We sell service equipment to hotels, showrooms and offices from a catalogue. Customers now ask for a humanoid reception robot that greets guests, answers them on a screen and leads them to a door.

1. 100 a year, at a middle price. We are a small sheet-metal and machining shop. We can't pay for steel moulds for plastics, and two people with hand tools do the final assembly.
2. It carries our stock 27 inch touch monitor in portrait format: 358 by 608 mm, VESA 100 with M4 threads, and three more M4 threads in each long edge. Guests must be able to use it standing or from a wheelchair.
3. The head turns at least 50 degrees and nods at least 10 degrees, each way. Both arms swing up to point ahead, and each hand holds 0.2 kg.
4. It drives on hard indoor floors at 0.6 m/s or more, over sills of 8 mm and up and down ramps of 6 degrees.
5. No taller than 1700 mm; no wider or deeper than 700 mm with its arms down; no more than 65 kg.
6. It runs on 24 V. A charge lasts six hours at an average of 80 W, and it is full again within ten hours.
7. It charges itself at our wall dock, whose two contacts lie 104 and 118 mm above the floor.
8. When the stop button is struck or power fails, it halts within 0.3 m on the level and stays put on a ramp. One person can then wheel it away.
9. It notices people, glass doors and stairs before it reaches them.
10. A guest may pull a hand, or push the head from the side, with 50 N. Nothing may break.
11. A push of a fifth of its weight, 1.25 m above the floor, should not tip it over.
12. A customer's technician can change an arm or the head with hand tools.

## Design

**What the brief asks of the machine**

I estimate 50 kg, or 490 N. For ramps I allow 56 kg, because wiring and paint always add some, and I take 7 degrees and 10 mm sills as design cases. The ramp then pulls with 56 × 9.81 × sin 7° = 67 N. For strength, the worst push on the body is 100 N at 1.25 m, a fifth of the weight. A sideways pull of 50 N at the fingertips, 547 mm from the shoulder's axis, bends the shoulder with 27 N m.

**A screen that decides the shape**

A standing guest's eyes are at about 1.6 m. The picture runs from 755 to 1283 mm, so its middle is near 1020 mm. Seen from 1.1 m away, the line of sight falls by 28 degrees, and the screen leans back by that much. An upright screen would be shallower, but a standing guest would look down on it at a slant. The price of the lean is a lower edge 71 mm ahead of the base, where a floor-level scanner can't protect it.

**Keeping the drive wheels on the floor**

The base is a drum 537 mm across. Two drive wheels on a 400 mm track let it turn on the spot, and six castors hold it upright: one ahead, one behind and four to the sides.

Rigid drive wheels would be simpler. But the end castors stand 206 mm from the axle, so at the foot of a 6 degree ramp the wheels would hang 103 × tan 6° = 11 mm in the air. I therefore spring them, with 14 mm of droop and 11 mm of bump. At 7 degrees the foot asks about 12.5 mm.

Each wheel sits in a milled aluminium carrier on two 12 mm posts. Two springs of 43 N and the unit's own weight press it down with about 134 N. The pull at the floor acts 118 mm below the lower guide bushes, which are 55 mm below the upper ones. The bushes together thus carry at least 5.3 times the pull. At 81 N of pull and a friction of 0.15, plain bushes would drag with at least 64 N, against 86 N of spring. Linear ball bushes roll instead.

**Torque at the wheels, and stopping**

Bought hub motors of 170 mm give 5 N m each, or 10 / 0.085 = 118 N together, against 67 N on the ramp. A 65 mm castor needs 1.04 times its load to climb 10 mm. With about 155 N on the leading wide pair that is 162 N, or 81 N a wheel, above the rating but within the 235 N peak. Grip is about 268 × 0.7 = 188 N.

Each hub has a spring-applied brake of 4 N m; the ramp asks 2.9. Together they give 94 N, so from 0.7 m/s a robot of 56 kg stops in 56 × 0.7² / (2 × 94) = 0.15 m, plus the way it rolls while they close. Two pull knobs at the rear release them by cable, so a dead robot can be wheeled.

**A steel spine under light shells**

Shells that carry load would need thick laminate and costly moulds. Instead, two 30 × 30 × 2 mm steel tubes rise from a 6 mm steel chassis plate. Under 100 N they bend by about 4 mm at the top; a single tube would bend by 8. A bent U of 5 mm S355 steel across the top carries the neck on its web and the shoulders on its cheeks. The monitor hangs from it on two 3 mm steel rails.

The large shells are 3 mm ABS, vacuum formed over raised tools, which are affordable at 100 a year. This asks for draft and open shapes, so the torso splits into front and back. The drum is ABS sheet, cut flat, rolled hot and welded. Both pedestal halves and the torso's front float on shoulder screws, 5 mm in 6.5 mm holes: ABS grows about 0.7 mm more than steel over the 710 mm between the pedestal's ribs for 15 degrees of warming. Small curved covers, hands and head are sintered nylon, which needs no tool. Metal brackets and plates are laser cut.

**Arms that give way**

With 1.4 kg taken at the elbow and 0.2 kg of leaflets, whose middle lies 0.6 m from the shoulder's axis, a shoulder needs 3.3 + 1.2 = 4.5 N m. The neck's servo, rated at 2 N m, would need a gear pair too, and current to hold a raised arm. A worm gear motor of 1.8 N m with a 3 to 1 spur pair gives 5.4 N m before losses, and the worm holds the arm without a brake. A friction clutch slips at 6 N m, about 11 N at the fingertips. The encoder reads the shaft beyond the clutch, so it stays true after a slip. No cable enters the arm, so it may be pushed all the way round.

The side pull of 27 N m puts 82 MPa in the 15 mm shaft of 7075 aluminium and 35 MPa in the arm's 25 × 2 mm core tube, away from its holes. At the screw holes near the shoulder the core sees 27 000 / 537 = 50 MPa, and about three times that at their edges. The two alloys yield at about 500 and 240 MPa.

Each palm carries a clip that holds leaflets by one edge. It is bent from 0.5 mm spring steel, then hardened, and two screws hold it.

**A neck with cables through it**

The head pans on a hollow shaft with an 18 mm bore, through which its 16.5 mm plug drops. A servo stands beside it and drives through equal gears, one of acetal. A servo on the axis would block the cables. Pins stop the pan 5 degrees beyond its 60 degree range, which spares the leads. A second servo nods the head in a bent aluminium yoke.

**Seeing what the base can't**

A laser scanner looks out of a slot in the drum. Radar looks through the pedestal for glass, a depth camera under the screen watches the floor, and six drop sensors watch for edges. A contact strip wraps the screen's lower edge. Full speed is allowed only where the way is seen to be free; elsewhere the robot creeps at 0.25 m/s.

**Wiring, assembly and service**

The 24 V, 25 Ah pack lies low at the rear, against the screen's overhang. From the base to the boards, power and data climb on opposite sides of the column, through bushed holes.

The base is built first: drum, wheels, scanner, castors. Then come column, battery, boards, pedestal front, torso back, the beam with its shoulders and pan drive, monitor, torso front, hatch, neck and head. The pedestal's rear closes after the last plug, and the arms go on last. An arm comes off by two screws. For the head, the technician unscrews the cap, undoes four neck screws and parts one plug behind the pedestal's rear.

**Check against the brief**

1. Volume and tooling: met, with no steel moulds. Assembly by two people with hand tools: to be tried on the prototype, with bearings and pins pressed in beforehand. Price: not costed; that must be done before release.
2. Monitor: fits by VESA 100. The torso's front uses its six edge threads, whose places I assumed and which must be measured. Use standing or from a wheelchair: to be tested.
3. Head 60 and 15 degrees each way, arms 90 degrees forward: met. The shoulder carries the hand load by calculation. A bare palm would hold nothing, so each has a sprung clip. 0.2 kg of A5 leaflets are about 7 mm thick, and at about 4 N for each millimetre the clip presses on them with 4 × 7 = 28 N. At a friction of 0.2 on both faces that holds 2 × 0.2 × 28 = 11 N, against their weight of 2 N: met by calculation with the arm down. With the arm raised: missed. Held by a short edge, the leaflets have their middle 87 mm beyond the jaw's line. When the forearm is level they ask 2 × 0.087 = 0.17 N m, and friction along the 40 mm jaw resists with only about 11 × 0.01 = 0.11, so they turn. The clip must therefore be of 0.6 mm steel, which presses 1.7 times as hard and resists with 0.19, and take them by a long edge, where they ask 2 × 0.056 = 0.11. How it keeps them on the move, and whether they still turn in it when the arm is raised, is to be tested.
4. Speed 0.7 m/s and 6 degree ramps: met by calculation. On ramps the controller holds it to 0.15 m/s, so that it can stop; whether the buyer asks 0.6 there too is still open. Sills of 8 mm: to be tested. A narrow strip that meets the wide castors needs a rolling start.
5. Size: met, at 1525 high, about 602 wide and about 610 deep. Mass: about 50 kg, to be weighed. The base of point 11 takes up the whole 700 mm, and its steel plate needs cut-outs to keep the robot within 65 kg.
6. Energy: 24 × 25 = 600 Wh against 80 × 6 = 480 Wh: met by calculation. A pack of 20 Ah would give 480 Wh only while new; this one still does at 80%. Its 35 cells of 5 Ah, five rows of seven, take 151 × 108 × 71 mm of the case's 180 × 110 × 85. Charging at 3 A takes 25 / 3 = 8.3 hours, but only if screen and computer sleep meanwhile. The current falls toward the end and the boards take a share, so the ten hours are to be tested.
7. Dock contacts at 104 and 118 mm: met. Docking itself: to be tested.
8. Stopping, holding and release: to be tested, though the sums hold. A full stop asks about 94 × 0.52 = 49 N m of the castors. At 56 kg they have 281 × 0.184 = 52, but at 50 kg only 41, so a light robot may rock until the base of point 11 gives it 222 × 0.265 = 59. It doesn't fall, because its whole weight gives 90 N m.
9. People, glass and stairs: to be tested.
10. Pull of 50 N on a hand: shaft and core hold by calculation; the printed wrist is to be tested. Push of 50 N on the head, or a sideways pull on a hand that is raised as high: missed. At 1.465 m it gives 73 N m, and I estimate that 53 × 1.25 = 66 tips the robot sideways. The wider base of point 11 must prevent this too. The pan has no clutch, so a hard twist loads its acetal gear. On the side of the face, 90 mm ahead of the axis, 50 N twists it with 4.5 N m, above the servo's rating. Gear and servo must be shown to bear that, or a clutch added.
11. Push: missed. It asks 98 × 1.25 = 123 N m. Even about the drive wheels, 200 mm out, the weight gives only 98. I estimate that it tips at about 53 N from the side and 75 N from the front, where two feet beside the rear castor help. Ballast alone can't cure it, because the push asked grows with the weight. The tipping line must lie at least 0.2 × 1.25 = 0.25 m from the centre of gravity on every side. Within 700 mm, six castors 287 mm out under a round drum give only 287 × cos 30° − 22 = 227 mm when their trail points inward. The base must therefore become square, with castors in its corners, which give 287 − 22 = 265 mm. That leaves the centre of gravity 15 mm to lie off the middle, which has to be checked. The springing must also lock at rest, or its lift helps the push. A push while the robot drives is to be tested. At the foot of a ramp the wheels then need 144 × tan 7° = 18 mm of droop, and at its crest as much bump, where the model has 11. The rim may lose clearance.
12. Changing an arm or the head: met.

**Next steps**

The model that follows has neither the square base of point 11, nor the lock on its springing, nor the thicker clip of point 3 yet. The lock, the 18 mm of droop and of bump, the rim's clearance and the plate's cut-outs have to be worked out. The design isn't released until they are made, a prototype stands the push from all sides, and every test named above is passed.

design.py (build123d, millimetres) builds the pieces and their assembly, and ends with product, the parts list, where each made piece names the folder of its shop programs. Its other words: bodies: what moves as one, the first standing still; joins: how the copies of a body hold; joints: a tree, each at 0 in the pose drawn; stops: copies that meet at the end of a range; couples: gears, screws, belts and cables; rolls: how it runs on the floor; springs: their two ends; cables: drawn only; order: each copy with the way it comes from, and how far; show: about six seconds of the product at work; along: threaded on before the wire is fixed; yearly: how many are made in a year; spec: the ratings, loads, sizes and flows of such a product; drives: what moves each axis; tools: tool points with their payload. Part 1 of 5:

FILE: design.py
"""Reception robot: two driven wheels, a leaning 27 inch screen, two swinging arms and a head that pans and nods."""

import functools
import math

from build123d import *

# The robot faces -y, so its left side (side = 1) is +x. Holes of a whole thread size (3, 4, 5, 6) in metal are tapped.
# Screws in metal, set screws too, go in with medium threadlocker; those that pass through ABS go in dry, with a nylon patch, for threadlocker cracks it.

SIDES = (1, -1)
UP, DOWN, FRONT, BACK = (0, 0, 1), (0, 0, -1), (0, -1, 0), (0, 1, 0)
ON, UNDER = (Align.CENTER, Align.CENTER, Align.MIN), (Align.CENTER, Align.CENTER, Align.MAX)
CLEAR = {2.2: 2.4, 2.9: 3.2, 3: 3.4, 4: 4.5, 5: 5.5, 6: 6.6}  # clearance holes
PILOT = {2.2: 1.7, 2.9: 2.3}  # holes for thread-forming screws
SINK = {3: 6.8, 4: 9}  # countersinks for ISO 10642
GLUE = 0.2  # bond line
TIGHT = 0.02  # seats of bearings and dowels are this much under size
WALL = 3  # formed ABS shells
STEP_D, STEP_L, STEP_HEAD, FLOAT_HOLE = 5, 4, (11, 1.2), 6.5  # their screws stop on a shoulder, on which the shell floats
SHELL_WASHER = (9, 5.5, 1.2)  # foam, which keeps the shell against the screw's head


def sin(angle):
    return math.sin(math.radians(angle))


def cos(angle):
    return math.cos(math.radians(angle))


def tan(angle):
    return math.tan(math.radians(angle))


def at(origin, z_dir=UP, x_dir=None):
    return Plane(origin=origin, x_dir=x_dir, z_dir=z_dir).location


def grid(x, y, centre=(0, 0)):
    return [(centre[0] + i * x / 2, centre[1] + j * y / 2) for i in SIDES for j in SIDES]


def ring(d, count=4, start=45, centre=(0, 0)):
    return [(centre[0] + d / 2 * cos(start + k * 360 / count), centre[1] + d / 2 * sin(start + k * 360 / count)) for k in range(count)]


def paired(*points):
    return [(side * x, y) for side in SIDES for x, y in points]


# ---- Drum and pedestal
RIM_Z = 25  # floor clearance: the foot of a 7 degree ramp asks 11 head-on and 17 sideways
DRUM_R, DRUM_TOP = 268.5, 164
SLOT_Z, SLOT_H, SLOT_ANGLE, SLOT_BACK = 96, 40, 54.5, -150  # scanner slot: sill, height, half angle, back wall
FLARE_R, FLARE_SLOPE = 225, 48  # concave flare: radius, and slope from upright where it leaves the drum
STEM_R, STEM_SLOPE, STEM_TAPER = 3200, 8, 2.2  # the long curve above it: radius, slope at its foot and at its head
PEDESTAL_TOP, PEDESTAL_EDGE_R, PEDESTAL_GAP = 1154, 8, 4  # behind the screen
SEAM = 0.3  # each formed shell stops this far short of a joint
WINDOW_X, WINDOW_Z, WINDOW_R = 117.5, 311, 75  # side openings: inner edge, foot, corner
WINDOW_TOP, WINDOW_TOP_R = 910, 30
PANEL_WALL, PANEL_LAP = 2, 17  # the side panels lie behind the openings and lap the seam of the halves
LEDGE_ARC, LEDGE_LOW, LEDGE_HIGH, LAP_T = 48, 151, 173, 2.5  # the flare's rim sits on ledges in the drum
DEPTH_CAMERA, DEPTH_PITCH, POD_Y, POD_Z, POD_DIP = (90, 25, 25), 45, -184, 778, 45  # under the screen, it watches the floor from 0.27 to 2.6 m ahead of the castors
POD_ANGLES, POD_SCREW_Z, POD_LEAD = (-103, -77), 782, 14

# ---- Chassis, all
CASTOR_H, CASTOR_D, CASTOR_W, CASTOR_TRAIL, CASTOR_PITCH, CASTOR_PLATE_T = 80, 65, 22, 22, 48, 2.5
CASTOR_R, CASTOR_SPREAD = 206, 48  # they swivel 4 clear of the drum, and between its brackets
CASTORS = [(0, side * CASTOR_R) for side in SIDES] + grid(2 * CASTOR_R * sin(CASTOR_SPREAD), 2 * CASTOR_R * cos(CASTOR_SPREAD))  # two in line against stops and pushes on the screen, four wide against a push from the side
TIP_X, TIP_W, TIP_Z, TIP_TOE, TIP_SEAT = 63, 14, 11, 259, 11  # two feet catch a hard push on the screen before the rim does; they clear ramp and sill
TIP_SCREWS = [(0, 214), (0, 240)]
CHASSIS_R, CHASSIS_T = 260, 6
EDGE_BREAK = 0.3  # on the cut edges of chassis and slot liner that a hand meets
CHASSIS_TOP = CASTOR_H + CHASSIS_T
TRACK, WHEEL_D, WHEEL_W = 400, 170, 50
AXLE_Z, AXLE_D, AXLE_FLATS, AXLE_L = WHEEL_D / 2, 16, 14, 76
BRAKE_D, BRAKE_T, BRAKE_SEAT = 80, 16, -15
LEVER_R, LEVER_T, LEVER_REST, LEVER_SWING, LUG_R = 62, 3, 35, 20, 56  # its release lever, ahead of the lug that takes the cable's sheath
RELEASE_ANGLES, RELEASE_Z, RELEASE_D, RELEASE_L, RELEASE_STROKE = (42, 138), 138, 12, 45, 20  # a pull knob for each brake, at the rear of the drum
CARRIER_X, CARRIER_W, CARRIER_L = 147, 40, 124
BUSH_D, BUSH_L, BUSH_SPAN = 19, 28, 55  # linear ball bushes KH1228, which run free under the wheel's pull; the span is between their middles
BUSH_SUNK, BUSH_LEAD = 0.5, 0.4  # pressed in behind the carrier's faces, so that spring and stop don't bear on them; the seat's chamfer
CARRIER_LOW, KEEL_W, KEEL_GAP = 18, 50, 0.5  # heights from the axle
CARRIER_TOP = CARRIER_LOW + BUSH_SPAN + BUSH_L + 2 * BUSH_SUNK
CLAMP_SCREWS, CLAMP_T, LEAD_NOTCH = grid(22, 33), 10, (22, 56)
POST_D, POST_L, POST_PITCH, SPIGOT_D, SPIGOT_L = 12, 142, 96, 9, 5.5  # the spigots stand in reamed holes
POSTS = [(0, side * POST_PITCH / 2) for side in SIDES]
BUMP, DROOP, DROOP_T, BRIDGE_T = 11, 14, 3, 6  # the crest of a 7 degree ramp asks 8.3, and its foot 12.5
BRIDGE_Z = CHASSIS_TOP + POST_L
SPRING_WIRE, SPRING_D, SPRING_COILS, SPRING_FREE = 1.8, 20, 8, 58  # 43 N each, and 12 at full droop, so their lift fades as the robot tilts; with its own weight a wheel presses 134 N on the floor
SPRING_SEAT_T = 2.5  # a washer ISO 7089 M12
SPRING_Z = AXLE_Z + CARRIER_TOP + SPRING_SEAT_T
SPRING_L = BRIDGE_Z - SPRING_Z
BRACKET_ANGLES, BRACKET_SCREWS, BRACKET_ARC, BRACKET_T = range(0, 360, 60), [(251, 12), (251, -12)], 10, 5.5
LIDAR_Y, LIDAR_SCREWS = -205, ring(61, 4, 0)
LINER_T, HOOD_SCREWS, FLOOR_POSTS = 2, paired((55, -135)), paired((45, -245), (170, -182))
CLIFF_PITCH, CLIFF_H, CLIFF_LEAD, LEAD_HOLE, FLANK_R, FLANK_ANGLE = 24, 12, (0, -15), 10, 250, 62
CLIFFS = [Location((x, y, 0), 180 * (y < 0)) for x, y in paired((90, 232), (70, -240))] + [Rot(0, 0, 180 + side * FLANK_ANGLE) * Pos(0, FLANK_R) for side in SIDES]  # on any forward course, one meets an edge before a wheel does
SONAR_ANGLES, SONAR_Z, SONAR_D = (18, 60, 120, 162), 120, 16
BATTERY, BATTERY_Y, TRAY_T, PAD_T, PAD_FREE = (180, 110, 85), 152, 1.5, 7, 10
STRAP_SCREWS = grid(216, 16, (0, BATTERY_Y))
DOCK_Y, DOCK_Z, DOCK_W, DOCK_H, DOCK_WALL, DOCK_FOOT = 253, 120, 140, 48, 2.5, 5  # rear panel: face, middle, opening
DOCK_SCREWS = paired((34, 235))
CONTACT_Z, CONTACT_Y, CONTACT_T, CONTACT_PITCH = (104, 118), 261, 1.5, 36
BEACONS, SWITCH_AT, SOCKET_AT, REAR_SONAR_AT = [(x, 135) for x in (-18, 0, 18)], (-50, DOCK_Z), (50, 107), (50, 131)
DRIVER, DRIVER_Y, DRIVER_EAR = (150, 88, 31), -80, 3
DRIVER_SCREWS = grid(140, 60, (0, DRIVER_Y))
DECK_POSTS, DECK_RISE, DECK_T, DECK_Y = grid(184, 72, (0, -84)), 40, 4, -88
DECK_TOP = CHASSIS_TOP + DECK_RISE + DECK_T
PCB_T, PCB_RISE = 1.6, 6
CHASSIS_BOARD, CHASSIS_BOARD_AT, CHASSIS_BOARD_HOLES = (130, 96), (-20, DECK_Y), grid(120, 86)
RELAY_AT, FUSE_AT, EAR_REACH = (68, -108), (68, -74), 21

# ---- Column, all
TUBE, TUBE_WALL, TUBE_R = 30, 2, 3
COLUMN_X, COLUMN_Y, FOOT_T = 60, 32, 6
TUBES = paired((COLUMN_X, COLUMN_Y))
FOOT_TOP = CHASSIS_TOP + FOOT_T
FOOT_SCREWS = paired((30, -14), (88, -14), (30, 72), (88, 72))
GUSSET = (42, 100)
RUNG_Z = 470
PLATE_T, FRAME_T, BEAM_T, BEAM_R = 3, 4, 5, 7.5  # plain plates, plates with M4 threads, the beam and its bends
RIBS = {"Lower rib": (272, 253, 5), "Upper rib": (982, 963, 7)}  # underside, height of the shell screws, their angle from the seam
RIB_LEADS, RIB_HOLE, BEAM_HOLE, TAB_W = paired((30, 72)), 30, 20, 16  # the leads pass with their plugs on
HEAD_SOCKET_AT, HATCH_SOCKET_Y = (0, 72), 120  # where head and hatch unplug
WAIST_SCREWS, WAIST_LEAD, WAIST_HOLE = paired((100, 40), (45, 95)), (0, 75), 50
BEAM_Z, PAD_PLATE_T, BEAM_SCREW_Z = 1220, 8, (1178, 1200)
BEAM_TOP = BEAM_Z + BEAM_T
BEAM_FRONT = COLUMN_Y - TUBE / 2 - PAD_PLATE_T - BEAM_T
BOARD_PLATE = at((0, COLUMN_Y + TUBE / 2, 0), BACK, (-1, 0, 0))  # seen from behind, with y as the height
HOST, HOST_AT, HOST_HOLES = (120, 86), (30, 745), grid(110, 76)
BODY_BOARD, BODY_BOARD_AT, BODY_BOARD_HOLES = (90, 110), (0, 860), grid(80, 100)
AMPLIFIER, AMPLIFIER_AT, AMPLIFIER_HOLES = (60, 50), (-65, 745), grid(50, 40)
RADAR, RADAR_Z, RADAR_HOLES, RADAR_RISE = (44, 44), 655, grid(36, 36), 40  # it looks through the pedestal's front, from the floor up to the screen's lower edge
TIES, TIE_SPAN = paired((RIB_LEADS[0][0], 620)), 10

# ---- Torso
LEAN = 28  # of the screen, from upright
SCREEN_W, SCREEN_H, SCREEN_Z = 336, 598, 755  # active area of a 27 inch 16:9 panel, and its lower edge
TORSO_W, TORSO_Z, TORSO_TOP, TORSO_EDGE_R, FACET = 365, 738, 1378, 5, 16
CHIN_BAR = 11  # bezel under the screen
CROWN_Y, CROWN_R = 60, 100
CROWN_Z = TORSO_TOP - CROWN_R
FRONT_DRAFT, BACK_DRAFT = 1.2, 2.5
SILL_SLOPE, NAPE_ANGLE, NAPE_SLOPE = 37.5, 33, 37.5  # where the two shells meet, below and above
NAPE_R, HATCH_LEAN, HATCH_FLAT, WAIST_Z, WAIST_R, BACK_DEPTH = 130, 15, 100, 1156, 20, 14  # the back
SCREEN_Y = CROWN_Y - CROWN_R * cos(LEAN) - (CROWN_Z + CROWN_R * sin(LEAN) - SCREEN_Z) * tan(LEAN)
SCREEN = Plane((0, SCREEN_Y, SCREEN_Z), (1, 0, 0), (0, -cos(LEAN), sin(LEAN)))
TOE = (SCREEN_Y - CHIN_BAR * sin(LEAN), SCREEN_Z - CHIN_BAR * cos(LEAN))
SILL = (TOE[0] + (TOE[1] - TORSO_Z) / tan(SILL_SLOPE), TORSO_Z)
NAPE = (CROWN_Y + CROWN_R * sin(NAPE_ANGLE), CROWN_Z + CROWN_R * cos(NAPE_ANGLE))
PARTING_LEAN = math.degrees(math.atan2(NAPE[0] - SILL[0], NAPE[1] - SILL[1]))
PARTING = Plane((0, *SILL), (1, 0, 0), (0, -cos(PARTING_LEAN), sin(PARTING_LEAN)))
HATCH_TOP = (NAPE[0] + NAPE_R * (cos(HATCH_LEAN) - sin(NAPE_SLOPE)), NAPE[1] - NAPE_R * (cos(NAPE_SLOPE) - sin(HATCH_LEAN)))
HATCH = Plane((0, HATCH_TOP[0] + HATCH_FLAT / 2 * sin(HATCH_LEAN), HATCH_TOP[1] - HATCH_FLAT / 2 * cos(HATCH_LEAN)), (-1, 0, 0), (0, cos(HATCH_LEAN), sin(HATCH_LEAN)))
HATCH_SIZE, HATCH_OPENING, HATCH_T, HATCH_SCREWS = (300, 92), (254, 72), 3, grid(280, 56)
SPEAKERS, SPEAKER_PITCH, SPEAKER_RISE, FAN_X, FAN_SCREWS = paired((95, 0)), 42, 5, 43, [(16, 16), (-16, -16)]
COLLAR_W, COLLAR_FRONT, COLLAR_REAR, COLLAR_LIP, COLLAR_T = 190, -54.5, 30, 8, 4  # its ends as angles from the crown
MICS, MIC_ANGLE = (-54, -18, 18, 54), -51.5  # ports under the collar
GASKET_T, GLASS_T, MONITOR_W, MONITOR_BORDER, MONITOR_BACK, VESA_BACK = 2, 2.5, 358, 5, 20.5, 33  # depths from the bezel's face; a borderless panel is 13 thick
VESA = grid(100, 100, (0, SCREEN_H / 2))  # VESA 100, M4
BEZEL_SCREWS, BEZEL_SCREW_DEPTH = (90, 320, 550), 14  # in the panel's border
TOE_R, STRIP_L, STRIP_T, STRIP_TAPE, STRIP_LEAD_X, STRIP_LEAD_DIP = TORSO_EDGE_R + 0.5, 350, 4, 0.3, -28, 10  # a contact strip in the torso's colour wraps the edge that comes first
TONGUES, TONGUE_L, TONGUE_H = (290, 520), 200, 8  # from the sill along the seam
VENTS, VENT_D = [(x, 110) for x in range(-80, 81, 20)], 8  # under the screen
RAIL_X, RAIL_SCREWS, TAIL_W, TAIL_RIB, TAIL_SCREW = 70, [(55, 26), (55, 62)], 26, 60, 20  # each rail's tail carries the back shell's foot

# ---- Shoulders
SHOULDER_Y, SHOULDER_Z, SHOULDER_HOLE = 34, 1307, 50
SWING = (-30, 90)
CHEEK_X = 125
CHEEK_OUT = CHEEK_X + BEAM_T
MODULE, PINION_TEETH, WHEEL_TEETH, PAN_TEETH, BACKLASH = 1.25, 20, 60, 40, 0.1
MOTOR_DROP = MODULE * (PINION_TEETH + WHEEL_TEETH) / 2
MOTOR_SCREWS = grid(48, 30, (-11, 0))
SHOULDER_BEARING, SPACER_L = (15, 32, 9), 12  # 6002
OUTER_BEARING_X = 154
INNER_BEARING_X = OUTER_BEARING_X - SPACER_L - SHOULDER_BEARING[2]
CLUTCH_T, FRICTION_T, WHEEL_T, DISC_H, NUT_H, CLUTCH_D = 4, 1.5, 10, 1.98, 5, 40  # the nut sets the clutch to slip at 6 N m, the gear motor's own peak
CLUTCH_X = INNER_BEARING_X - SPACER_L - CLUTCH_T
WHEEL_X = CLUTCH_X - FRICTION_T - WHEEL_T
PRESSER_X = WHEEL_X - FRICTION_T - CLUTCH_T
NUT_X = PRESSER_X - 2 * DISC_H - NUT_H
SHAFT_END, SHAFT_THREAD_L, SHAFT_FLAT, FLANGE_X, FLANGE_D, FLANGE_T = 88, 12, 6, 176, 44, 8
FLANGE_SCREWS, HOUSING_SCREWS, HOUSING_PILOT, HOUSING_FLANGE_T = ring(30), ring(48), 36, 6
PINION_T, PINION_HUB, PINION_SCREW, PINION_HOLE = 8, 7, 11.4, 28.5  # its hub lies in the cheek, close to the gearbox
PINION_X = CHEEK_OUT - 1.5 - PINION_HUB - PINION_T
RIM_LOW, RIM_T = PINION_X + 0.5 - WHEEL_X, PINION_T - 1  # the wheel is dished, which brings its teeth over the motor's shaft
ENCODER_BOARD, ENCODER_HOLES, ENCODER_RISE = (22, 102), [(0, 46), (0, -46)], 40
MAGNET_D, MAGNET_T = 6, 3

# ---- Arms
ARM_D, ARM_WALL, SPLAY = 62, 3, 5
ROOT_X, KNEE_Z = 186.5, 1242  # the arm's root face, and the point on it that the shoulder's sections fan round
SHOULDER_ROWS = [(0, 22, 108), (14, 21, 107), (28, 19.5, 99.5), (42, 19, 92.5), (56, 18, 86), (70, 17.5, 81.5), (90 - SPLAY, 17.5, 17.5 + ARM_D)]  # angle, near and far side
ELBOW_Z, ELBOW_BEND, ELBOW_R, CUFF, FOREARM_L = 1067, 30, 60, 32, 219
ARM_OFFSET = SHOULDER_ROWS[-1][1] + ARM_D / 2
ELBOW_X = ROOT_X + ARM_OFFSET / cos(SPLAY) + (KNEE_Z - ELBOW_Z) * tan(SPLAY)
CORE_D, CORE_WALL, CORE_R, CORE_IN, CORE_OVER, CORE_SHORT = 25, 2, 100, 9, 15, 6
CORE_X = ELBOW_X - CORE_IN / cos(SPLAY) - (SHOULDER_Z - ELBOW_Z) * tan(SPLAY)  # where the core crosses the shoulder axis
CORE_RISE = (SHOULDER_Z - ELBOW_Z) / cos(SPLAY) + CORE_IN * tan(SPLAY)
CORE_SCREWS, SHELL_SCREWS, SHELL_SEAT, WRIST_SCREW = (6, -14), (170, 50), 18, 17
PLUG_D, PLUG_L, PLUG_HEAD, CORE_WAY = 20.8, 45, (24.5, 2), 10.5
CORE_PIN, CORE_PIN_Z = (3, 24), sum(CORE_SCREWS) / 2  # ISO 8752
HUB_L, HUB_SEAT, HUB_SLOT, PILOT_D = 46, 12, 25.1, 12
PALM_ROWS = [(0, -19, 25, -20, 20), (14, -18, 27, -27, 27), (32, -15, 27, -31, 31), (68, 8, 27, -32, 32), (90, 7, 26, -31, 30), (103, 7, 23, -27, 21), (108, 10, 20, -21, 12)]  # along, inner, outer, rear, front
THUMB_ROWS = [(15, 2, 32, -17, 26), (30, 8, 46, -16, 27), (52, 48, 66, 2, 26), (63, 54, 63, 3, 26)]  # ahead, from and to along the hand, inner, outer
PALM_SEAT, GRIP_BASE, GRIP_SCREWS = (8.5, 2, -73), 11, paired((12, -6))  # the palm's clip: where its fold begins, its foot and its screws
GRIP_W, GRIP_T, GRIP_R, GRIP_DIP, GRIP_JAW, GRIP_LIP = 40, 0.5, 4, 18, 26, 6  # the jaw dips until it all but touches the palm; 7 mm of leaflets lift it with 28 N

# ---- Neck, inside
NECK_D, NECK_BORE, NECK_SCREWS, NECK_PILOT = 59, 18, ring(33), 22
NECK_HOLE = NECK_D + 9  # in crown and collar, which float up to 3.3 with the screen; no finger enters the gap
PAN_BEARING, PAN_SPACER_L, PAN_SCREWS, PAN_DOWELS, PAN_FLANGE_T = (25, 37, 7), 42.5, ring(62), ring(56, 2, 90), 6  # 6805
WAVE_H, PAN_FLOAT, PAN_RELIEF = 1.5, 0.5, (24.6, 10, 47)  # the lower bearing floats over the beam, under a wave spring; the shaft is relieved between the seats
PAN_SWING, OVERRUN, LUG_W, STOP_R, STOP_D, STOP_Z, STOP_FLAT = 60, 5, 10, 30, 6, -10.5, 11  # the hard stops lie OVERRUN beyond the controller's range, and spare the neck's cables
STOP_ANGLE = PAN_SWING + OVERRUN + math.degrees(math.asin((LUG_W + STOP_D) / 2 / STOP_R))
STOP_PINS = paired((STOP_R * sin(STOP_ANGLE), STOP_R * cos(STOP_ANGLE)))
PAN_SPACER_Z = BEAM_TOP + PAN_FLOAT + PAN_BEARING[2]
PAN_UPPER_Z = PAN_SPACER_Z + PAN_SPACER_L
PAN_HUB_Z, PAN_GEAR_T, PAN_TOP = PAN_UPPER_Z + PAN_BEARING[2], 8, 1362
SERVO_L, SERVO_W, SERVO_H, SERVO_END, HORN_D, HORN_H = 59, 34, 40, 14, 26, 5
SERVO_SCREWS, HORN_SCREWS = grid(19, 24, (-29.5, 0)), ring(18)
PAN_SERVO_AT, PAN_SERVO_RISE = (-30, CROWN_Y + 40), 30
PAN_GEAR_Z = BEAM_TOP + PAN_SERVO_RISE + SERVO_H + HORN_H
PAN_SCREW_Z = PAN_GEAR_Z - 6
PAN_LINE = math.degrees(math.atan2(PAN_SERVO_AT[1] - CROWN_Y, PAN_SERVO_AT[0]))
PAN_MESH = (2 * PAN_LINE + 180 + 180 / PAN_TEETH) % (360 / PAN_TEETH)
EYE_Z, YOKE_DROP, YOKE_X, CRADLE_Y = 1465, 32, 57, -48
YOKE_Z = EYE_Z - YOKE_DROP
CRADLE_X, CRADLE_SCREWS = YOKE_X + HORN_H, grid(80, 46)
TILT_BEARING, TILT_FLANGE = (10, 19, 5), (21, 1)  # F6800
SHIELD_R, SHIELD_GAP, SHIELD_SCREWS = 70, 1, paired((38, 0))  # about the tilt axis

# ---- Head; its origin is on the tilt axis
HEAD_W, HEAD_H, HEAD_WALL = 260, 90, 2.5
HEAD_FRONT, HEAD_REAR, HEAD_REAR_R, NECK_SLOT = -90, 100, 40, 63
CHIN_W, CHIN_H, CAP_W, CAP_H, CAP_REAR = 150, 8, 147, 15, 58
FACE_T, FACE_RIM, EYE_D, EYES = 2, 4, 23, paired((85, 0))
VISOR_TOP, VISOR_SIDE, VISOR_LOW, VISOR_T = 54, 34, 22, 1.5
EAR_D, EAR_X, EAR_Y, EAR_PEG = 62, 133.5, 32, 14
CAMERA_Z, CAMERA_Y, CAMERA_SCREWS, LENSES, LENS_D = 33, -71, paired((10, 0)), paired((25, 0)), 14  # with the head bowed it sees a table's top from 0.3 m ahead of the screen
EYE_BOARD, EYE_BOARD_Y, EYE_BOARD_HOLES = (32, 32), -79, [(12.5, 12.5), (-12.5, -12.5)]
CAP_SCREWS, CAP_SEAT, HEAD_SCREWS, HEAD_SEAT = paired((40, 50.5)), 4, grid(172, 70), 12

# ---- Turned outlines: (diameter, height) or (diameter, height, chamfer), outside upward, then inside downward
POST = [(0, -SPIGOT_L), (SPIGOT_D - 0.02, -SPIGOT_L, 0.4), (SPIGOT_D - 0.02, 0), (POST_D, 0, 0.3), (POST_D, POST_L, 0.6), (0, POST_L)]
SHOULDER_SHAFT = [(0, SHAFT_END), (15, SHAFT_END, 0.8), (15, OUTER_BEARING_X + SHOULDER_BEARING[2]), (19.5, OUTER_BEARING_X + SHOULDER_BEARING[2], 0.3), (19.5, FLANGE_X - FLANGE_T),
                  (FLANGE_D, FLANGE_X - FLANGE_T, 0.5), (FLANGE_D, FLANGE_X, 0.5), (0, FLANGE_X)]
LIP_X = OUTER_BEARING_X + SHOULDER_BEARING[2]
SHOULDER_HOUSING = [(HOUSING_PILOT - 0.05, CHEEK_X + 0.3, 0.4), (HOUSING_PILOT - 0.05, CHEEK_OUT), (58, CHEEK_OUT, 0.5), (58, CHEEK_OUT + HOUSING_FLANGE_T, 0.5), (40, CHEEK_OUT + HOUSING_FLANGE_T),
                    (40, LIP_X + 3, 0.5), (27, LIP_X + 3), (27, LIP_X), (32 - TIGHT, LIP_X), (32 - TIGHT, CHEEK_X + 0.3, 0.5)]
CLIP_GROOVE = (33.7, 1.3)  # DIN 472, 32 x 1.2
SHOULDER_SPACER = [(19.5, 0, 0.3), (19.5, SPACER_L, 0.3), (15.1, SPACER_L), (15.1, 0, 0.3)]
PINION = [(MODULE * (PINION_TEETH + 2), 0), (MODULE * (PINION_TEETH + 2), PINION_T), (20, PINION_T), (20, PINION_T + PINION_HUB, 0.5), (8.02, PINION_T + PINION_HUB, 0.4), (8.02, 0)]
SHOULDER_WHEEL = [(58, 0, 0.5), (58, RIM_LOW), (MODULE * (WHEEL_TEETH + 2), RIM_LOW), (MODULE * (WHEEL_TEETH + 2), RIM_LOW + RIM_T), (CLUTCH_D + 4, RIM_LOW + RIM_T, 0.5), (CLUTCH_D + 4, WHEEL_T),
                  (15.05, WHEEL_T, 0.4), (15.05, 0)]
ARM_HUB = [(0, -2.5), (PILOT_D - 0.05, -2.5, 0.5), (PILOT_D - 0.05, 0), (FLANGE_D, 0, 0.5), (FLANGE_D, HUB_L, 1), (0, HUB_L)]
CORE_PLUG = [(0, -PLUG_L), (PLUG_D, -PLUG_L, 1), (PLUG_D, 0), (PLUG_HEAD[0], 0), (*PLUG_HEAD, 0.5), (0, PLUG_HEAD[1])]
PAN_STEP, PAN_HOUSING_H = (PAN_SPACER_Z + WAVE_H - BEAM_TOP, PAN_UPPER_Z - BEAM_TOP), PAN_HUB_Z - BEAM_TOP  # the step between the seats carries the upper bearing
PAN_BORE, PAN_SEAT = PAN_BEARING[1] + 0.01, PAN_BEARING[0] + 0.005  # H7 and k5: the outer rings slide
PAN_HOUSING = [(72, 0, 0.5), (72, PAN_FLANGE_T, 0.5), (46, PAN_FLANGE_T), (46, PAN_HOUSING_H, 0.5), (PAN_BORE, PAN_HOUSING_H, 0.5),
               (PAN_BORE, PAN_STEP[1]), (33, PAN_STEP[1]), (33, PAN_STEP[0]), (PAN_BORE, PAN_STEP[0]), (PAN_BORE, 0, 0.5)]
PAN_SPACER = [(28.5, 0, 0.3), (28.5, PAN_SPACER_L, 0.3), (25.1, PAN_SPACER_L), (25.1, 0, 0.3)]
PAN_GROOVE, PAN_FLAT = (23.9, 1.3), 11.8  # DIN 471, 25 x 1.2
PAN_END, PAN_SHOULDER, PAN_L = -15, PAN_GEAR_Z + PAN_GEAR_T - BEAM_TOP, PAN_TOP - BEAM_TOP
PAN_SHAFT = [(24.9, PAN_END, 0.6), (24.9, -4), (PAN_SEAT, -2), (PAN_SEAT, PAN_SHOULDER), (30, PAN_SHOULDER, 0.3), (30, PAN_L - FLANGE_T), (FLANGE_D, PAN_L - FLANGE_T, 0.5), (FLANGE_D, PAN_L, 0.5),
             (NECK_PILOT, PAN_L, 0.4), (NECK_PILOT, PAN_L - 3), (NECK_BORE, PAN_L - 3), (NECK_BORE, PAN_END, 0.6)]
PAN_GEAR = [(28.5, PAN_HUB_Z - PAN_GEAR_Z, 0.3), (28.5, -12), (40, -12, 0.5), (40, 0), (MODULE * (PAN_TEETH + 2), 0), (MODULE * (PAN_TEETH + 2), PAN_GEAR_T), (25.05, PAN_GEAR_T, 0.5), (25.05, PAN_HUB_Z - PAN_GEAR_Z)]
SERVO_GEAR = [(0, -1.5), (7.95, -1.5, 0.3), (7.95, 0), (MODULE * (PAN_TEETH + 2), 0), (MODULE * (PAN_TEETH + 2), PAN_GEAR_T), (0, PAN_GEAR_T)]
NECK_L = YOKE_Z - PAN_TOP
NECK_POST = [(NECK_PILOT - 0.05, -2.5, 0.4), (NECK_PILOT - 0.05, 0), (FLANGE_D, 0, 0.5), (FLANGE_D, NECK_L, 0.5), (NECK_PILOT - 0.05, NECK_L), (NECK_PILOT - 0.05, NECK_L + 2.5, 0.4), (NECK_BORE, NECK_L + 2.5), (NECK_BORE, -2.5)]
PIVOT_L = 6.1
TILT_PIVOT = [(TILT_BEARING[0], 0, 0.3), (TILT_BEARING[0], PIVOT_L), (12.4, PIVOT_L), (12.4, PIVOT_L + 2, 0.3), (5.1, PIVOT_L + 2), (5.1, 0)]


# ---- Features that many pieces share

def holes(points, d):
    """Round holes in the open sketch."""
    with Locations(*points):
        Circle(d / 2, mode=Mode.SUBTRACT)


def bore(places, d, depth, above=0):
    """Holes that go down from each place."""
    with Locations(*[place * Pos(0, 0, above) for place in places]):
        Cylinder(d / 2, depth + above, align=UNDER, mode=Mode.SUBTRACT)


def boss(places, d, height):
    with Locations(*places):
        Cylinder(d / 2, height, align=ON)


def sunk(places, d, depth=8):
    """Countersunk holes for screws of size d."""
    with BuildPart(mode=Mode.PRIVATE) as tool:
        turn([(0, -depth), (CLEAR[d], -depth), (CLEAR[d], (CLEAR[d] - SINK[d]) / 2), (SINK[d] + 2, 1), (0, 1)])
    with Locations(*places):
        add(tool.part, mode=Mode.SUBTRACT)


def spots(points, z=0, frame=Location(), down=False):
    return [frame * Pos(x, y, z) * Rot(180 * down, 0, 0) for x, y in points]


def facing(points, y, way):
    """Places at (x, z) that look along y."""
    return [at((x, y, z), (0, way, 0), (1, 0, 0)) for x, z in points]


def moved(points, by):
    return [(x + by[0], y + by[1]) for x, y in points]


def bend(plane, root, heading, width, angle, t, r=None):
    """A bend of inner radius r, or else t, on the edge at root of a sheet that lies on plane. Gives the plane of the flange, with y leading away from the bend."""
    edge = Plane(plane.location * Pos(*root) * Rot(0, 0, heading - 90))
    axis = Axis(edge.origin + edge.z_dir * (t + (r or t) if angle > 0 else -(r or t)), edge.x_dir * (1 if angle > 0 else -1))
    with BuildSketch(Plane(edge.origin + edge.z_dir * t / 2, edge.x_dir, -edge.y_dir)) as cut:
        Rectangle(width, t)
    revolve(cut.sketch, axis, abs(angle))
    return Plane(Vertex(*edge.origin).rotate(axis, abs(angle)).center(), edge.x_dir, edge.z_dir.rotate(Axis((0, 0, 0), axis.direction), abs(angle)))


def tab(plane, width, length, t, points=(), d=0, corner=3):
    """A plain flange on the plane that bend gives."""
    with BuildSketch(plane) as flat:
        Rectangle(width, length, align=(Align.CENTER, Align.MIN))
        if corner:
            fillet(flat.vertices().group_by(Axis.Y)[-1], corner)
        if points:
            holes(points, d)
    extrude(flat.sketch, t, dir=plane.z_dir)


def outline(points, mode=Mode.ADD):
    """A polygon in the open sketch; a third number rounds that corner."""
    with BuildSketch(mode=Mode.PRIVATE) as shape:
        corners = [p[:2] for p in points]
        turn = sum(a[0] * b[1] - a[1] * b[0] for a, b in zip(corners, corners[1:] + corners[:1]))
        Polygon(*corners[::1 if turn > 0 else -1], align=None)
        for x, y, r in (p for p in points if len(p) > 2):
            fillet(shape.vertices().sort_by_distance((x, y, 0))[0], r)
    add(shape.sketch, mode=mode)


def symmetric(*points):
    """An outline from its half on +x."""
    return [*points, *[(-x, *rest) for x, *rest in points[::-1]]]


def chamfered(rows):
    """A turned outline with its chamfers worked out."""
    out = []
    for before, (d, z, *size), after in zip(rows[-1:] + rows, rows, rows[1:] + rows[:1]):
        for other in (before, after) if size else ():
            way = Vector((other[0] - d) / 2, other[1] - z).normalized() * size[0]
            out.append((d + 2 * way.X, z + way.Y))
        out += [] if size else [(d, z)]
    return out


def turn(rows, mode=Mode.ADD):
    with BuildSketch(Plane.XZ) as half:
        outline([(d / 2, z) for d, z in chamfered(rows)])
    revolve(half.sketch, Axis.Z, mode=mode)


def turned(rows):
    with BuildPart() as piece:
        turn(rows)
    return piece.part


def annulus(outer, inner, low, high):
    return [(outer, low), (outer, high), (inner, high), (inner, low)]


def block(low, high, mode=Mode.ADD):
    with Locations(low):
        Box(*(b - a for a, b in zip(low, high)), align=Align.MIN, mode=mode)


def sector(points, arc):
    """A section (radius, height) swept through an arc about z, with its middle on +x."""
    with BuildSketch(Plane.XZ.rotated((0, 0, -arc / 2))) as section:
        outline(points)
    revolve(section.sketch, Axis.Z, arc)


def cut_teeth(count, low, high):
    """Involute teeth of 20 degrees, one of them on +x."""
    pitch = MODULE * count / 2
    base, root, tip = pitch * cos(20), pitch - 1.25 * MODULE, pitch + MODULE + 0.3

    def side(r):
        pressure = math.acos(min(base / r, 1))
        return math.pi / 2 / count + BACKLASH / 2 / pitch + math.tan(pressure) - pressure - tan(20) + math.radians(20)

    def point(r, angle):
        return r * math.cos(math.pi / count + angle), r * math.sin(math.pi / count + angle)

    foot = root + 0.2 * MODULE
    flank = [foot + (tip - foot) * k / 5 for k in range(6)]
    with BuildSketch(Plane.XY.offset(low)) as gaps:
        with BuildSketch(mode=Mode.PRIVATE) as gap:
            with BuildLine():
                for hand in SIDES:
                    Spline([point(r, hand * side(r)) for r in flank])
                    RadiusArc(point(foot, hand * side(foot)), point(root, hand * (side(foot) - 0.2 * MODULE / root)), hand * 0.25 * MODULE)
                Line(*[point(root, hand * (side(foot) - 0.2 * MODULE / root)) for hand in SIDES])
                Line(*[point(tip, hand * side(tip)) for hand in SIDES])
            make_face()
        with PolarLocations(0, count):
            add(gap.sketch)
    extrude(gaps.sketch, high - low, dir=UP, mode=Mode.SUBTRACT)


def drawn(plane, points):
    """Points of the side view (y, z) as a sketch on plane sees them."""
    seen = [plane.to_local_coords(Vector(plane.origin.X, *p[:2])) for p in points]
    return [(q.X, q.Y, *p[2:]) for q, p in zip(seen, points)]


def mirrored(part):
    with BuildPart() as other:
        add(part)
        mirror(about=Plane.YZ, mode=Mode.REPLACE)
    return other.part


# ---- Drum and pedestal

def pedestal_at(z, inset=0):
    """Radius, and slope from upright, of the pedestal at a height."""
    r, low = DRUM_R, DRUM_TOP
    for radius, start, end in ((FLARE_R, FLARE_SLOPE, STEM_SLOPE), (STEM_R, STEM_SLOPE, STEM_TAPER)):
        centre = (r + radius * cos(start), low + radius * sin(start))
        slope = math.degrees(math.asin(max((centre[1] - z) / (radius + inset), -1)))
        if slope >= end:
            return centre[0] - (radius + inset) * cos(slope), slope
        r, low = centre[0] - radius * cos(end), centre[1] - radius * sin(end)
    return r - (z - low) * tan(STEM_TAPER) - inset / cos(STEM_TAPER), STEM_TAPER


def pedestal_profile(inset):
    with BuildSketch(Plane.XZ) as half:
        with BuildLine():
            low = DRUM_TOP - 20
            r, slope = pedestal_at(low, inset)
            flare = JernArc((r, low), (-sin(slope), cos(slope)), FLARE_R + inset, STEM_SLOPE - slope)
            stem = JernArc(flare @ 1, flare % 1, STEM_R + inset, STEM_TAPER - STEM_SLOPE)
            top = PEDESTAL_TOP + 20
            Polyline(stem @ 1, (pedestal_at(top, inset)[0], top), (0, top), (0, low), (r, low))
        make_face()
    return half.sketch


@functools.cache
def pedestal_body(inset, seam):
    """The pedestal as a solid; the surface's own seam is turned away from the piece that is cut from it."""
    with BuildPart() as body:
        revolve(pedestal_profile(inset).rotate(Axis.Z, seam), Axis.Z)
    return body.part


def slanted(body, inset):
    """The pedestal's front, cut off along the back of the screen housing."""
    plane = PARTING.offset(-BACK_DEPTH - PEDESTAL_GAP - inset)
    with BuildPart() as cut:
        add(body)
        split(bisect_by=plane, keep=Keep.BOTTOM)
        slope = cut.faces().filter_by(plane)[0]
        fillet(slope.edges().filter_by(GeomType.LINE, reverse=True), PEDESTAL_EDGE_R - inset)
    return cut.part


def on_pedestal(angles, z, inset=0):
    """Places square to the shell."""
    r, slope = pedestal_at(z)
    return [Rot(0, 0, a) * at((r, 0, z), (cos(slope), 0, sin(slope)), BACK) * Pos(0, 0, -inset) * Rot(0, 0, 45) for a in angles]


TAB_INSET = STEP_L - 0.1


def shell_screws(way, inset=0):
    """The four screws of the front (-1) or rear (1) half."""
    return [place for _, z, off in RIBS.values() for place in on_pedestal((way * off, 180 - way * off), z, inset)]


def pedestal_holes(way):
    pod = [(on_pedestal(POD_ANGLES, POD_SCREW_Z), CLEAR[2.9]), (on_pedestal([-90], POD_SCREW_Z), POD_LEAD)]
    return [(shell_screws(way), FLOAT_HOLE), *(pod if way < 0 else [])]


def window_outline(side):
    return [(side * WINDOW_X, WINDOW_Z, WINDOW_R), (side * DRUM_R, WINDOW_Z), (side * DRUM_R, WINDOW_TOP), (side * WINDOW_X, WINDOW_TOP, WINDOW_TOP_R)]


def pedestal_half(way):
    outer, inner = (pedestal_body(inset, -90 * way) for inset in (0, WALL))
    if way < 0:
        outer, inner = slanted(outer, 0), slanted(inner, WALL)
    with BuildPart() as half:
        add(outer)
        add(inner, mode=Mode.SUBTRACT)
        block((-300, SEAM if way > 0 else -300, DRUM_TOP + SEAM), (300, 300 if way > 0 else -SEAM, PEDESTAL_TOP), Mode.INTERSECT)
        with BuildSketch(Plane.XZ):
            for side in SIDES:
                outline(window_outline(side))
        extrude(amount=DRUM_R, both=True, mode=Mode.SUBTRACT)
        for places, d in pedestal_holes(way):
            bore(places, d, 2 * WALL, 1)
    return half.part


def make_pedestal_front():
    return pedestal_half(-1)


def make_pedestal_rear():
    return pedestal_half(1)


def make_side_panel():
    with BuildPart() as panel:
        add(pedestal_body(WALL + GLUE, 180))
        add(pedestal_body(WALL + GLUE + PANEL_WALL, 180), mode=Mode.SUBTRACT)
        block((WINDOW_X - PANEL_LAP, -300, WINDOW_Z - PANEL_LAP), (300, 300, WINDOW_TOP + PANEL_LAP), Mode.INTERSECT)
    return panel.part


POD = at((0, POD_Y, POD_Z), (0, -cos(POD_DIP), -sin(POD_DIP)), (1, 0, 0))  # the floor camera's back, looking along z
POD_SCREWS, POD_SEAT = paired((DEPTH_PITCH / 2, 0)), 3


def make_camera_pod():
    """A saddle on the pedestal that holds the floor camera under a hood"""
    wide, high, deep = DEPTH_CAMERA
    hood = [(POD * Pos(0, y, z)).position for y, z in ((-high / 2 - 3, 0), (high / 2 + 0.3, 0), (high / 2 + 0.3, deep), (high / 2 + 3, deep), (high / 2 + 3, -8))]
    with BuildPart() as pod:
        with BuildSketch(Plane.YZ):
            outline([*[(p.Y, p.Z) for p in hood], (-140, hood[-1].Z + 6), (-140, hood[0].Z)])
        extrude(amount=wide / 2, both=True)
        add(pedestal_body(0, 90), mode=Mode.SUBTRACT)
        bore(on_pedestal([-90], POD_SCREW_Z), POD_LEAD, 5, 18)
        bore([POD], POD_LEAD, 12, 1)
        bore(spots(POD_SCREWS, 0, POD), CLEAR[3], POD_SEAT)
        bore(spots(POD_SCREWS, -POD_SEAT, POD), 7, 60)
        bore(on_pedestal(POD_ANGLES, POD_SCREW_Z), PILOT[2.9], 1, 9)
    return pod.part


def round_drum(angles, z, r=DRUM_R):
    return [Rot(0, 0, a) * at((r, 0, z), (1, 0, 0), BACK) for a in angles]


DOCK_ANGLE = math.degrees(math.asin(DOCK_W / 2 / DRUM_R))
DRUM_SEAM = 0.1  # degrees left open at the rear, for the weld
RELEASES = round_drum(RELEASE_ANGLES, RELEASE_Z)
DRUM_HOLES = [(round_drum(SONAR_ANGLES, SONAR_Z), SONAR_D + 0.3), (RELEASES, RELEASE_D + 0.3)]


def make_drum():
    with BuildPart() as drum:
        for middle, half, low, high, mode in ((-90, 180 - DRUM_SEAM / 2, RIM_Z, DRUM_TOP, Mode.ADD), (-90, SLOT_ANGLE, SLOT_Z, SLOT_Z + SLOT_H, Mode.SUBTRACT),
                                              (90, DOCK_ANGLE, DOCK_Z - DOCK_H / 2, DOCK_Z + DOCK_H / 2, Mode.SUBTRACT)):
            with BuildSketch(Plane.XZ.rotated((0, 0, middle - half))):
                with Locations((DRUM_R - WALL / 2, (low + high) / 2)):
                    Rectangle(WALL if mode == Mode.ADD else 2 * WALL, high - low)
            revolve(axis=Axis.Z, revolution_arc=2 * half, mode=mode)
        for places, d in DRUM_HOLES:
            bore(places, d, 2 * WALL, 1)
    return drum.part


DRUM_INSIDE = DRUM_R - WALL - GLUE


def make_drum_ledge():
    """Bonded inside the drum's top; its cone centres the pedestal's rim and carries it"""
    foot, head = ((pedestal_at(z, WALL + SEAM)[0], z) for z in (DRUM_TOP - 2, LEDGE_HIGH))
    across, down = LAP_T * cos(FLARE_SLOPE), LAP_T * sin(FLARE_SLOPE)
    with BuildPart() as ledge:
        sector([(DRUM_INSIDE, LEDGE_LOW), (DRUM_INSIDE, foot[1] + (foot[0] - DRUM_INSIDE) / tan(FLARE_SLOPE)), head, (head[0] - across, head[1] - down),
                (DRUM_INSIDE - LAP_T, foot[1] - 3), (DRUM_INSIDE - LAP_T, LEDGE_LOW)], LEDGE_ARC)
    return ledge.part


# ---- Torso shells; their origin is the sill, and z = 0 is where they meet

def on_screen(s, depth):
    point = SCREEN.from_local_coords((0, s, -depth))
    return point.Y, point.Z


def side_plane(front):
    """The left side of a torso shell, with its draft; the two meet on the parting."""
    ahead = Plane(SCREEN.from_local_coords((TORSO_W / 2, 0, 0)), z_dir=Vector(1, 0, 0) + SCREEN.z_dir * tan(FRONT_DRAFT))
    if front:
        return ahead
    low, high = (Vector(TORSO_W / 2 - SCREEN.to_local_coords(Vector(0, *p)).Z * tan(FRONT_DRAFT), *p) for p in (SILL, NAPE))
    return Plane(low, z_dir=(Vector(-tan(BACK_DRAFT), 0, 0) - PARTING.z_dir).cross(high - low))


@functools.cache
def torso_body(front, inset, past=12):
    """The solid of the front or back shell, running on past the parting."""
    with BuildPart() as body:
        with BuildSketch(Plane.YZ) as profile:
            with BuildLine():
                slope = NAPE_ANGLE if front else NAPE_SLOPE
                nape, down = Vector(*NAPE) - Vector(sin(slope), cos(slope)) * inset, Vector(cos(slope), -sin(slope))
                if front:
                    crown = JernArc(nape, -down, CROWN_R - inset, NAPE_ANGLE + 90 - LEAN)
                    sill = Vector(cos(SILL_SLOPE), -sin(SILL_SLOPE))
                    toe = Vector(*TOE) + (sill + Vector(sin(LEAN), cos(LEAN))) * (inset / cos(SILL_SLOPE - LEAN))
                    end = Vector(*SILL) + Vector(sin(SILL_SLOPE), cos(SILL_SLOPE)) * inset + sill * past
                    Polyline(crown @ 1, toe, end, nape + down * past, nape)
                    corners = [(toe, TOE_R - inset)]
                else:
                    neck = JernArc(nape, down, NAPE_R - inset, NAPE_SLOPE + HATCH_LEAN - 90)
                    flat = Line(neck @ 1, neck @ 1 + (neck % 1) * HATCH_FLAT)
                    hip = JernArc(flat @ 1, flat % 1, ((flat @ 1).Y - WAIST_Z - inset) / (1 + sin(HATCH_LEAN)), -90 - HATCH_LEAN)
                    heel = Vector(SILL[0] + (BACK_DEPTH - inset) / cos(PARTING_LEAN) + inset * tan(PARTING_LEAN), TORSO_Z + inset)
                    waist = heel + Vector(tan(PARTING_LEAN), 1) * (WAIST_Z - TORSO_Z)
                    Polyline(hip @ 1, waist, heel, (SILL[0] - past / cos(PARTING_LEAN), TORSO_Z + inset), nape - down * past, nape)
                    corners = [(heel, 2 * TORSO_EDGE_R - inset), (waist, WAIST_R + inset)]
            make_face()
            for corner, r in corners:
                fillet(profile.vertices().sort_by_distance(corner)[0], r)
        extrude(amount=TORSO_W, both=True)
        left = side_plane(front).offset(-inset)
        for side in SIDES:
            plane = Plane((side * left.origin.X, left.origin.Y, left.origin.Z), z_dir=(side * left.z_dir.X, left.z_dir.Y, left.z_dir.Z))
            split(bisect_by=plane, keep=Keep.BOTTOM)
        for side in SIDES:
            rim = body.faces().sort_by(Axis.X)[-(side > 0)].edges().sort_by(lambda e: PARTING.to_local_coords(e.center()).Z * (1 if front else -1))[1:]
            fillet(rim, max(TORSO_EDGE_R - inset, 2.5))
        for side in SIDES if front else ():
            split(bisect_by=Plane((side * (TORSO_W / 2 + 1.5 - FACET), 0, TORSO_TOP), z_dir=(side, 0, 1)).offset(-inset), keep=Keep.BOTTOM)
    return PARTING.location.inverse() * body.part


def in_shell(places):
    return [PARTING.location.inverse() * place for place in places]


def shoulder(side):
    """Frame of a shoulder: z runs outward from the robot's middle, x up."""
    return at((0, SHOULDER_Y, SHOULDER_Z), (side, 0, 0), UP)


def round_crown(angle, x=0, r=CROWN_R):
    return at((x, CROWN_Y + r * sin(angle), CROWN_Z + r * cos(angle)), (0, sin(angle), cos(angle)), (1, 0, 0))


TAIL_BEND, TAIL_DEPTH = PARTING_LEAN - LEAN, VESA_BACK + PLATE_T
TAIL_KNEE = (TAIL_DEPTH * cos(TAIL_BEND) - PARTING.to_local_coords(SCREEN.origin).Z - BACK_DEPTH + WALL) / sin(TAIL_BEND)  # how far up the screen a rail's tail meets the back shell
TAIL_X = RAIL_X - PLATE_T - TAIL_W / 2
TOE_AXIS = Vector(*TOE) + Vector(cos(SILL_SLOPE) + sin(LEAN), cos(LEAN) - sin(SILL_SLOPE)) * (TOE_R / cos(SILL_SLOPE - LEAN))

STRIP_LEAD = Pos(STRIP_LEAD_X, TOE_AXIS.X, TOE_AXIS.Y) * Rot(90 + STRIP_LEAD_DIP, 0, 0) * Pos(0, 0, TOE_R)
BEZEL_PLACES = [SCREEN.location * at((side * (MONITOR_W / 2 + STEP_L), s, -BEZEL_SCREW_DEPTH), (side, 0, 0)) for side in SIDES for s in BEZEL_SCREWS]
BACK_PLACES = spots(paired((TAIL_X, PARTING.to_local_coords(Vector(0, *on_screen(TAIL_KNEE, TAIL_DEPTH))).Y - TAIL_SCREW)), -BACK_DEPTH, PARTING.location, down=True)
FRONT_HOLES = [(shoulder(side) * Pos(0, 0, ROOT_X), SHOULDER_HOLE) for side in SIDES] + [(round_crown(0, r=CROWN_R - 2), NECK_HOLE)] + [(round_crown(MIC_ANGLE, x), 5) for x in MICS]
FRONT_HOLES += [(place, FLOAT_HOLE) for place in BEZEL_PLACES] + [(STRIP_LEAD, 4)]
BACK_HOLES = ([(place, WAIST_HOLE) for place in spots([(x, y - PAD_PLATE_T / 2) for x, y in TUBES] + [WAIST_LEAD], WAIST_Z, down=True)]
              + [(place, CLEAR[4]) for place in spots(WAIST_SCREWS, WAIST_Z, down=True) + spots(HATCH_SCREWS, 0, HATCH.location) + BACK_PLACES]
              + [(place, VENT_D) for place in spots(VENTS, -BACK_DEPTH, PARTING.location, down=True)])


def opening(plane, size, centre=(0, 0)):
    """Corners of a window that is routed along the pull, as seen along it."""
    corners = [PARTING.to_local_coords(plane.from_local_coords(p)) for p in grid(*size, centre)]
    (x0, x1), (y0, y1) = ((min(v), max(v)) for v in zip(*[(c.X, c.Y) for c in corners]))
    return [(x0, y0, 3), (x1, y0, 3), (x1, y1, 3), (x0, y1, 3)]


SCREEN_WINDOW, HATCH_WINDOW = opening(SCREEN, (SCREEN_W, SCREEN_H), (0, SCREEN_H / 2)), opening(HATCH, HATCH_OPENING)


def torso_shell(front, window, drilled):
    with BuildPart() as shell:
        add(torso_body(front, 0))
        add(torso_body(front, WALL), mode=Mode.SUBTRACT)
        split(bisect_by=Plane.XY.offset(SEAM if front else -SEAM), keep=Keep.TOP if front else Keep.BOTTOM)
        with BuildSketch():
            outline(window)
        extrude(amount=300 if front else -300, mode=Mode.SUBTRACT)
        for place, d in drilled:
            bore(in_shell([place]), d, 9, 2)
    return shell.part


def make_torso_front():
    return torso_shell(True, SCREEN_WINDOW, FRONT_HOLES)


def make_torso_back():
    return torso_shell(False, HATCH_WINDOW, BACK_HOLES)


def tongue_place(side, along):
    """On the inside of the seam: x points outward and y along the seam."""
    wall = side_plane(False).offset(-WALL)
    a, b = (PARTING.from_local_coords((0, t, 0)) for t in (along, along + 1))
    a, b = (Vector(side * (wall.origin - p).dot(wall.z_dir) / wall.z_dir.X, p.Y, p.Z) for p in (a, b))
    return at(a, PARTING.z_dir, (b - a).cross(PARTING.z_dir) * side)


def make_seam_tongue():
    """Bonded in the back shell's rim; the front shell laps over it"""
    low, outer = WALL + GLUE - BACK_DEPTH, -SEAM - TONGUE_H * tan(FRONT_DRAFT)
    heel = low * tan(BACK_DRAFT) - GLUE
    with BuildPart() as tongue:
        with BuildSketch(Plane.XZ):
            outline([(heel, low, 3), (-GLUE, 0), (outer, TONGUE_H - 3), (outer - 1.2, TONGUE_H), (-LAP_T - 0.5, TONGUE_H), (-LAP_T - 0.5, low + LAP_T, 1), (-12, low + LAP_T), (-12, low)])
        extrude(amount=TONGUE_L / 2, both=True)
    return tongue.part


def make_collar():
    """Its origin is on the crown's axis."""
    def rim(angle, over):
        return (CROWN_R + over) * sin(angle), (CROWN_R + over) * cos(angle)

    with BuildPart() as collar:
        with BuildSketch(Plane.YZ):
            with BuildLine():
                inner = ThreePointArc(rim(COLLAR_FRONT, GLUE / 2), rim(0, GLUE / 2), rim(COLLAR_REAR, GLUE / 2))
                outer = ThreePointArc(rim(COLLAR_FRONT, COLLAR_LIP), rim(0, COLLAR_T), rim(COLLAR_REAR, COLLAR_T))
                Line(inner @ 0, outer @ 0)
                Line(inner @ 1, outer @ 1)
            make_face()
        extrude(amount=COLLAR_W / 2, both=True)
        fillet(collar.faces().filter_by(GeomType.CYLINDER).sort_by(SortBy.AREA)[-1].edges(), 1)
        bore([Pos(0, 0, 2 * CROWN_R)], NECK_HOLE, 2 * CROWN_R)
        with Locations(*[Pos(0, -CROWN_Y, -CROWN_Z) * round_crown(MIC_ANGLE - 1.5, x) for x in MICS]):
            Box(10, 12, 5, mode=Mode.SUBTRACT)  # sound ways from the lip to the microphones
    return collar.part


def make_neck_sleeve():
    """Bonded on the neck post, flush with its foot, so that it pans with the shield and touches neither crown nor collar."""
    length, seat, inside = NECK_L - 1.5, FLANGE_D + 2 * GLUE, NECK_D - 2 * HEAD_WALL
    return turned([(NECK_D, 0, 0.8), (NECK_D, length, 0.8), (seat, length, 0.5), (seat, length - 12), (inside, length - 17), (inside, 17), (seat, 12), (seat, 0, 0.5)])


SPEAKER_SCREWS = [p for centre in SPEAKERS for p in grid(SPEAKER_PITCH, SPEAKER_PITCH, centre)]
FAN_HOLES = [(FAN_X + x, y) for x, y in FAN_SCREWS]


def make_hatch():
    """Service hatch with the stop button, two baffled loudspeakers and the ducted fan, which draws air up past the boards and the monitor"""
    with BuildPart() as hatch:
        with BuildSketch():
            RectangleRounded(*HATCH_SIZE, 12)
        extrude(amount=HATCH_T)
        fillet(hatch.edges().group_by(Axis.Z)[-1], 1.5)
        with BuildSketch():
            with Locations(*SPEAKER_SCREWS, *FAN_HOLES):
                Circle(3.25)
            with Locations(*SPEAKERS):
                Circle(27)
            with Locations((FAN_X, 0)):
                RectangleRounded(42, 42, 4)
            holes(SPEAKERS, 47.4)
            holes([(FAN_X, 0)], 37.4)
        extrude(amount=-SPEAKER_RISE)
        bore(spots(SPEAKER_SCREWS + FAN_HOLES, -SPEAKER_RISE, down=True), PILOT[2.9], SPEAKER_RISE + HATCH_T - 0.9)
        with BuildSketch() as openings:
            Circle(22.3 / 2)  # 22 mm panel button
            with Locations(*HATCH_SCREWS):
                Circle(CLEAR[4] / 2)
            for centre, r in [(c, 22) for c in SPEAKERS] + [((FAN_X, 0), 18)]:
                for y in range(-15, 16, 5):
                    with Locations((centre[0], y)):
                        SlotOverall(2 * round(math.sqrt(r * r - y * y)), 2.6)
        extrude(amount=HATCH_T, mode=Mode.SUBTRACT)
    return hatch.part


# ---- Arms; the left one is drawn, with its origin at the elbow and z up the upper arm

def elbow(side):
    return Location((side * ELBOW_X, SHOULDER_Y, ELBOW_Z), (0, -side * SPLAY, 0))


FOREARM = Rot(-ELBOW_BEND, 0, 0)
WRIST = FOREARM * Pos(0, 0, -FOREARM_L)


@functools.cache
def upper_arm_body(inset):
    """Lofted through round sections: the shoulder's fan, the straight, the elbow and the cuff."""
    rows = []
    for angle, near, far in SHOULDER_ROWS:
        way = Vector(sin(angle), 0, cos(angle))
        place = at(Vector(ROOT_X, SHOULDER_Y, KNEE_Z) + way * (near + far) / 2, (-cos(angle), 0, sin(angle)), BACK)
        rows.append((elbow(1).inverse() * place, far - near))
    top, lead = rows[-1][0].position.Z, ELBOW_R * tan(ELBOW_BEND / 2)
    rows += [(at((0, 0, top + (lead - top) * k / 10), UP, BACK), ARM_D) for k in range(1, 10)]
    rows += [(Pos(0, -ELBOW_R, lead) * Rot(-ELBOW_BEND * k / 4, 0, 0) * at((0, ELBOW_R, 0), UP, BACK), ARM_D) for k in range(5)]
    rows += [(FOREARM * at((0, 0, -lead - (CUFF - lead) * k / 4), UP, BACK), ARM_D) for k in range(1, 5)]
    if inset:
        rows[0], rows[-1] = (rows[0][0] * Pos(0, 0, 0.5), rows[0][1]), (rows[-1][0] * Pos(0, 0, -0.5), ARM_D)
    return Solid.make_loft([Wire([Edge.make_circle(d / 2 - inset, Plane(place), start, start + 90) for start in range(45, 360, 90)]) for place, d in rows])


@functools.cache
def upper_arm(way):
    """Half shell, front (-1) or rear (1), screwed round the core."""
    screws = [at((-CORE_IN, 0, z), (0, way, 0), (1, 0, 0)) for z in SHELL_SCREWS]
    with BuildPart() as saddles:
        boss(screws, 18, ARM_D)
        add(upper_arm_body(ARM_WALL / 2), mode=Mode.INTERSECT)
    with BuildPart() as shell:
        add(upper_arm_body(0))
        add(upper_arm_body(ARM_WALL), mode=Mode.SUBTRACT)
        add(saddles.part)
        with BuildSketch(Plane.YZ):
            gap = way * 0.1
            outline([(gap, 400), (gap, 0), (gap - 100 * tan(ELBOW_BEND), -100), (way * 200, -100), (way * 200, 400)])
        extrude(amount=200, both=True, mode=Mode.INTERSECT)
        bore([Pos(-CORE_IN, 0, max(SHELL_SCREWS) + 12)], CORE_D + 0.05, max(SHELL_SCREWS) - min(SHELL_SCREWS) + 24)
        bore([at((ARM_D, 0, CORE_RISE + z), (1, 0, 0), UP) for z in CORE_SCREWS], CORE_WAY, ARM_D)  # the arm comes off whole by these two screws
        if way > 0:
            bore([place * Pos(0, 0, ARM_D) for place in screws], CLEAR[4], ARM_D)
            bore([place * Pos(0, 0, ARM_D) for place in screws], 8, ARM_D - SHELL_SEAT)
        else:
            bore([place * Rot(180, 0, 0) for place in screws], 5, CORE_D / 2 + 12)
    return shell.part


def make_left_arm_front():
    return upper_arm(-1)


def make_left_arm_rear():
    return upper_arm(1)


def make_right_arm_front():
    return mirrored(upper_arm(-1))


def make_right_arm_rear():
    return mirrored(upper_arm(1))


WRIST_PLACE = at((0.3 - ARM_D / 2, 0, WRIST_SCREW), (-1, 0, 0), UP)  # the screw passes the core into an insert in the hand
WRIST_INSERT = at((CORE_D / 2 - CORE_IN + 9.2, 0, WRIST_SCREW), (1, 0, 0), UP)
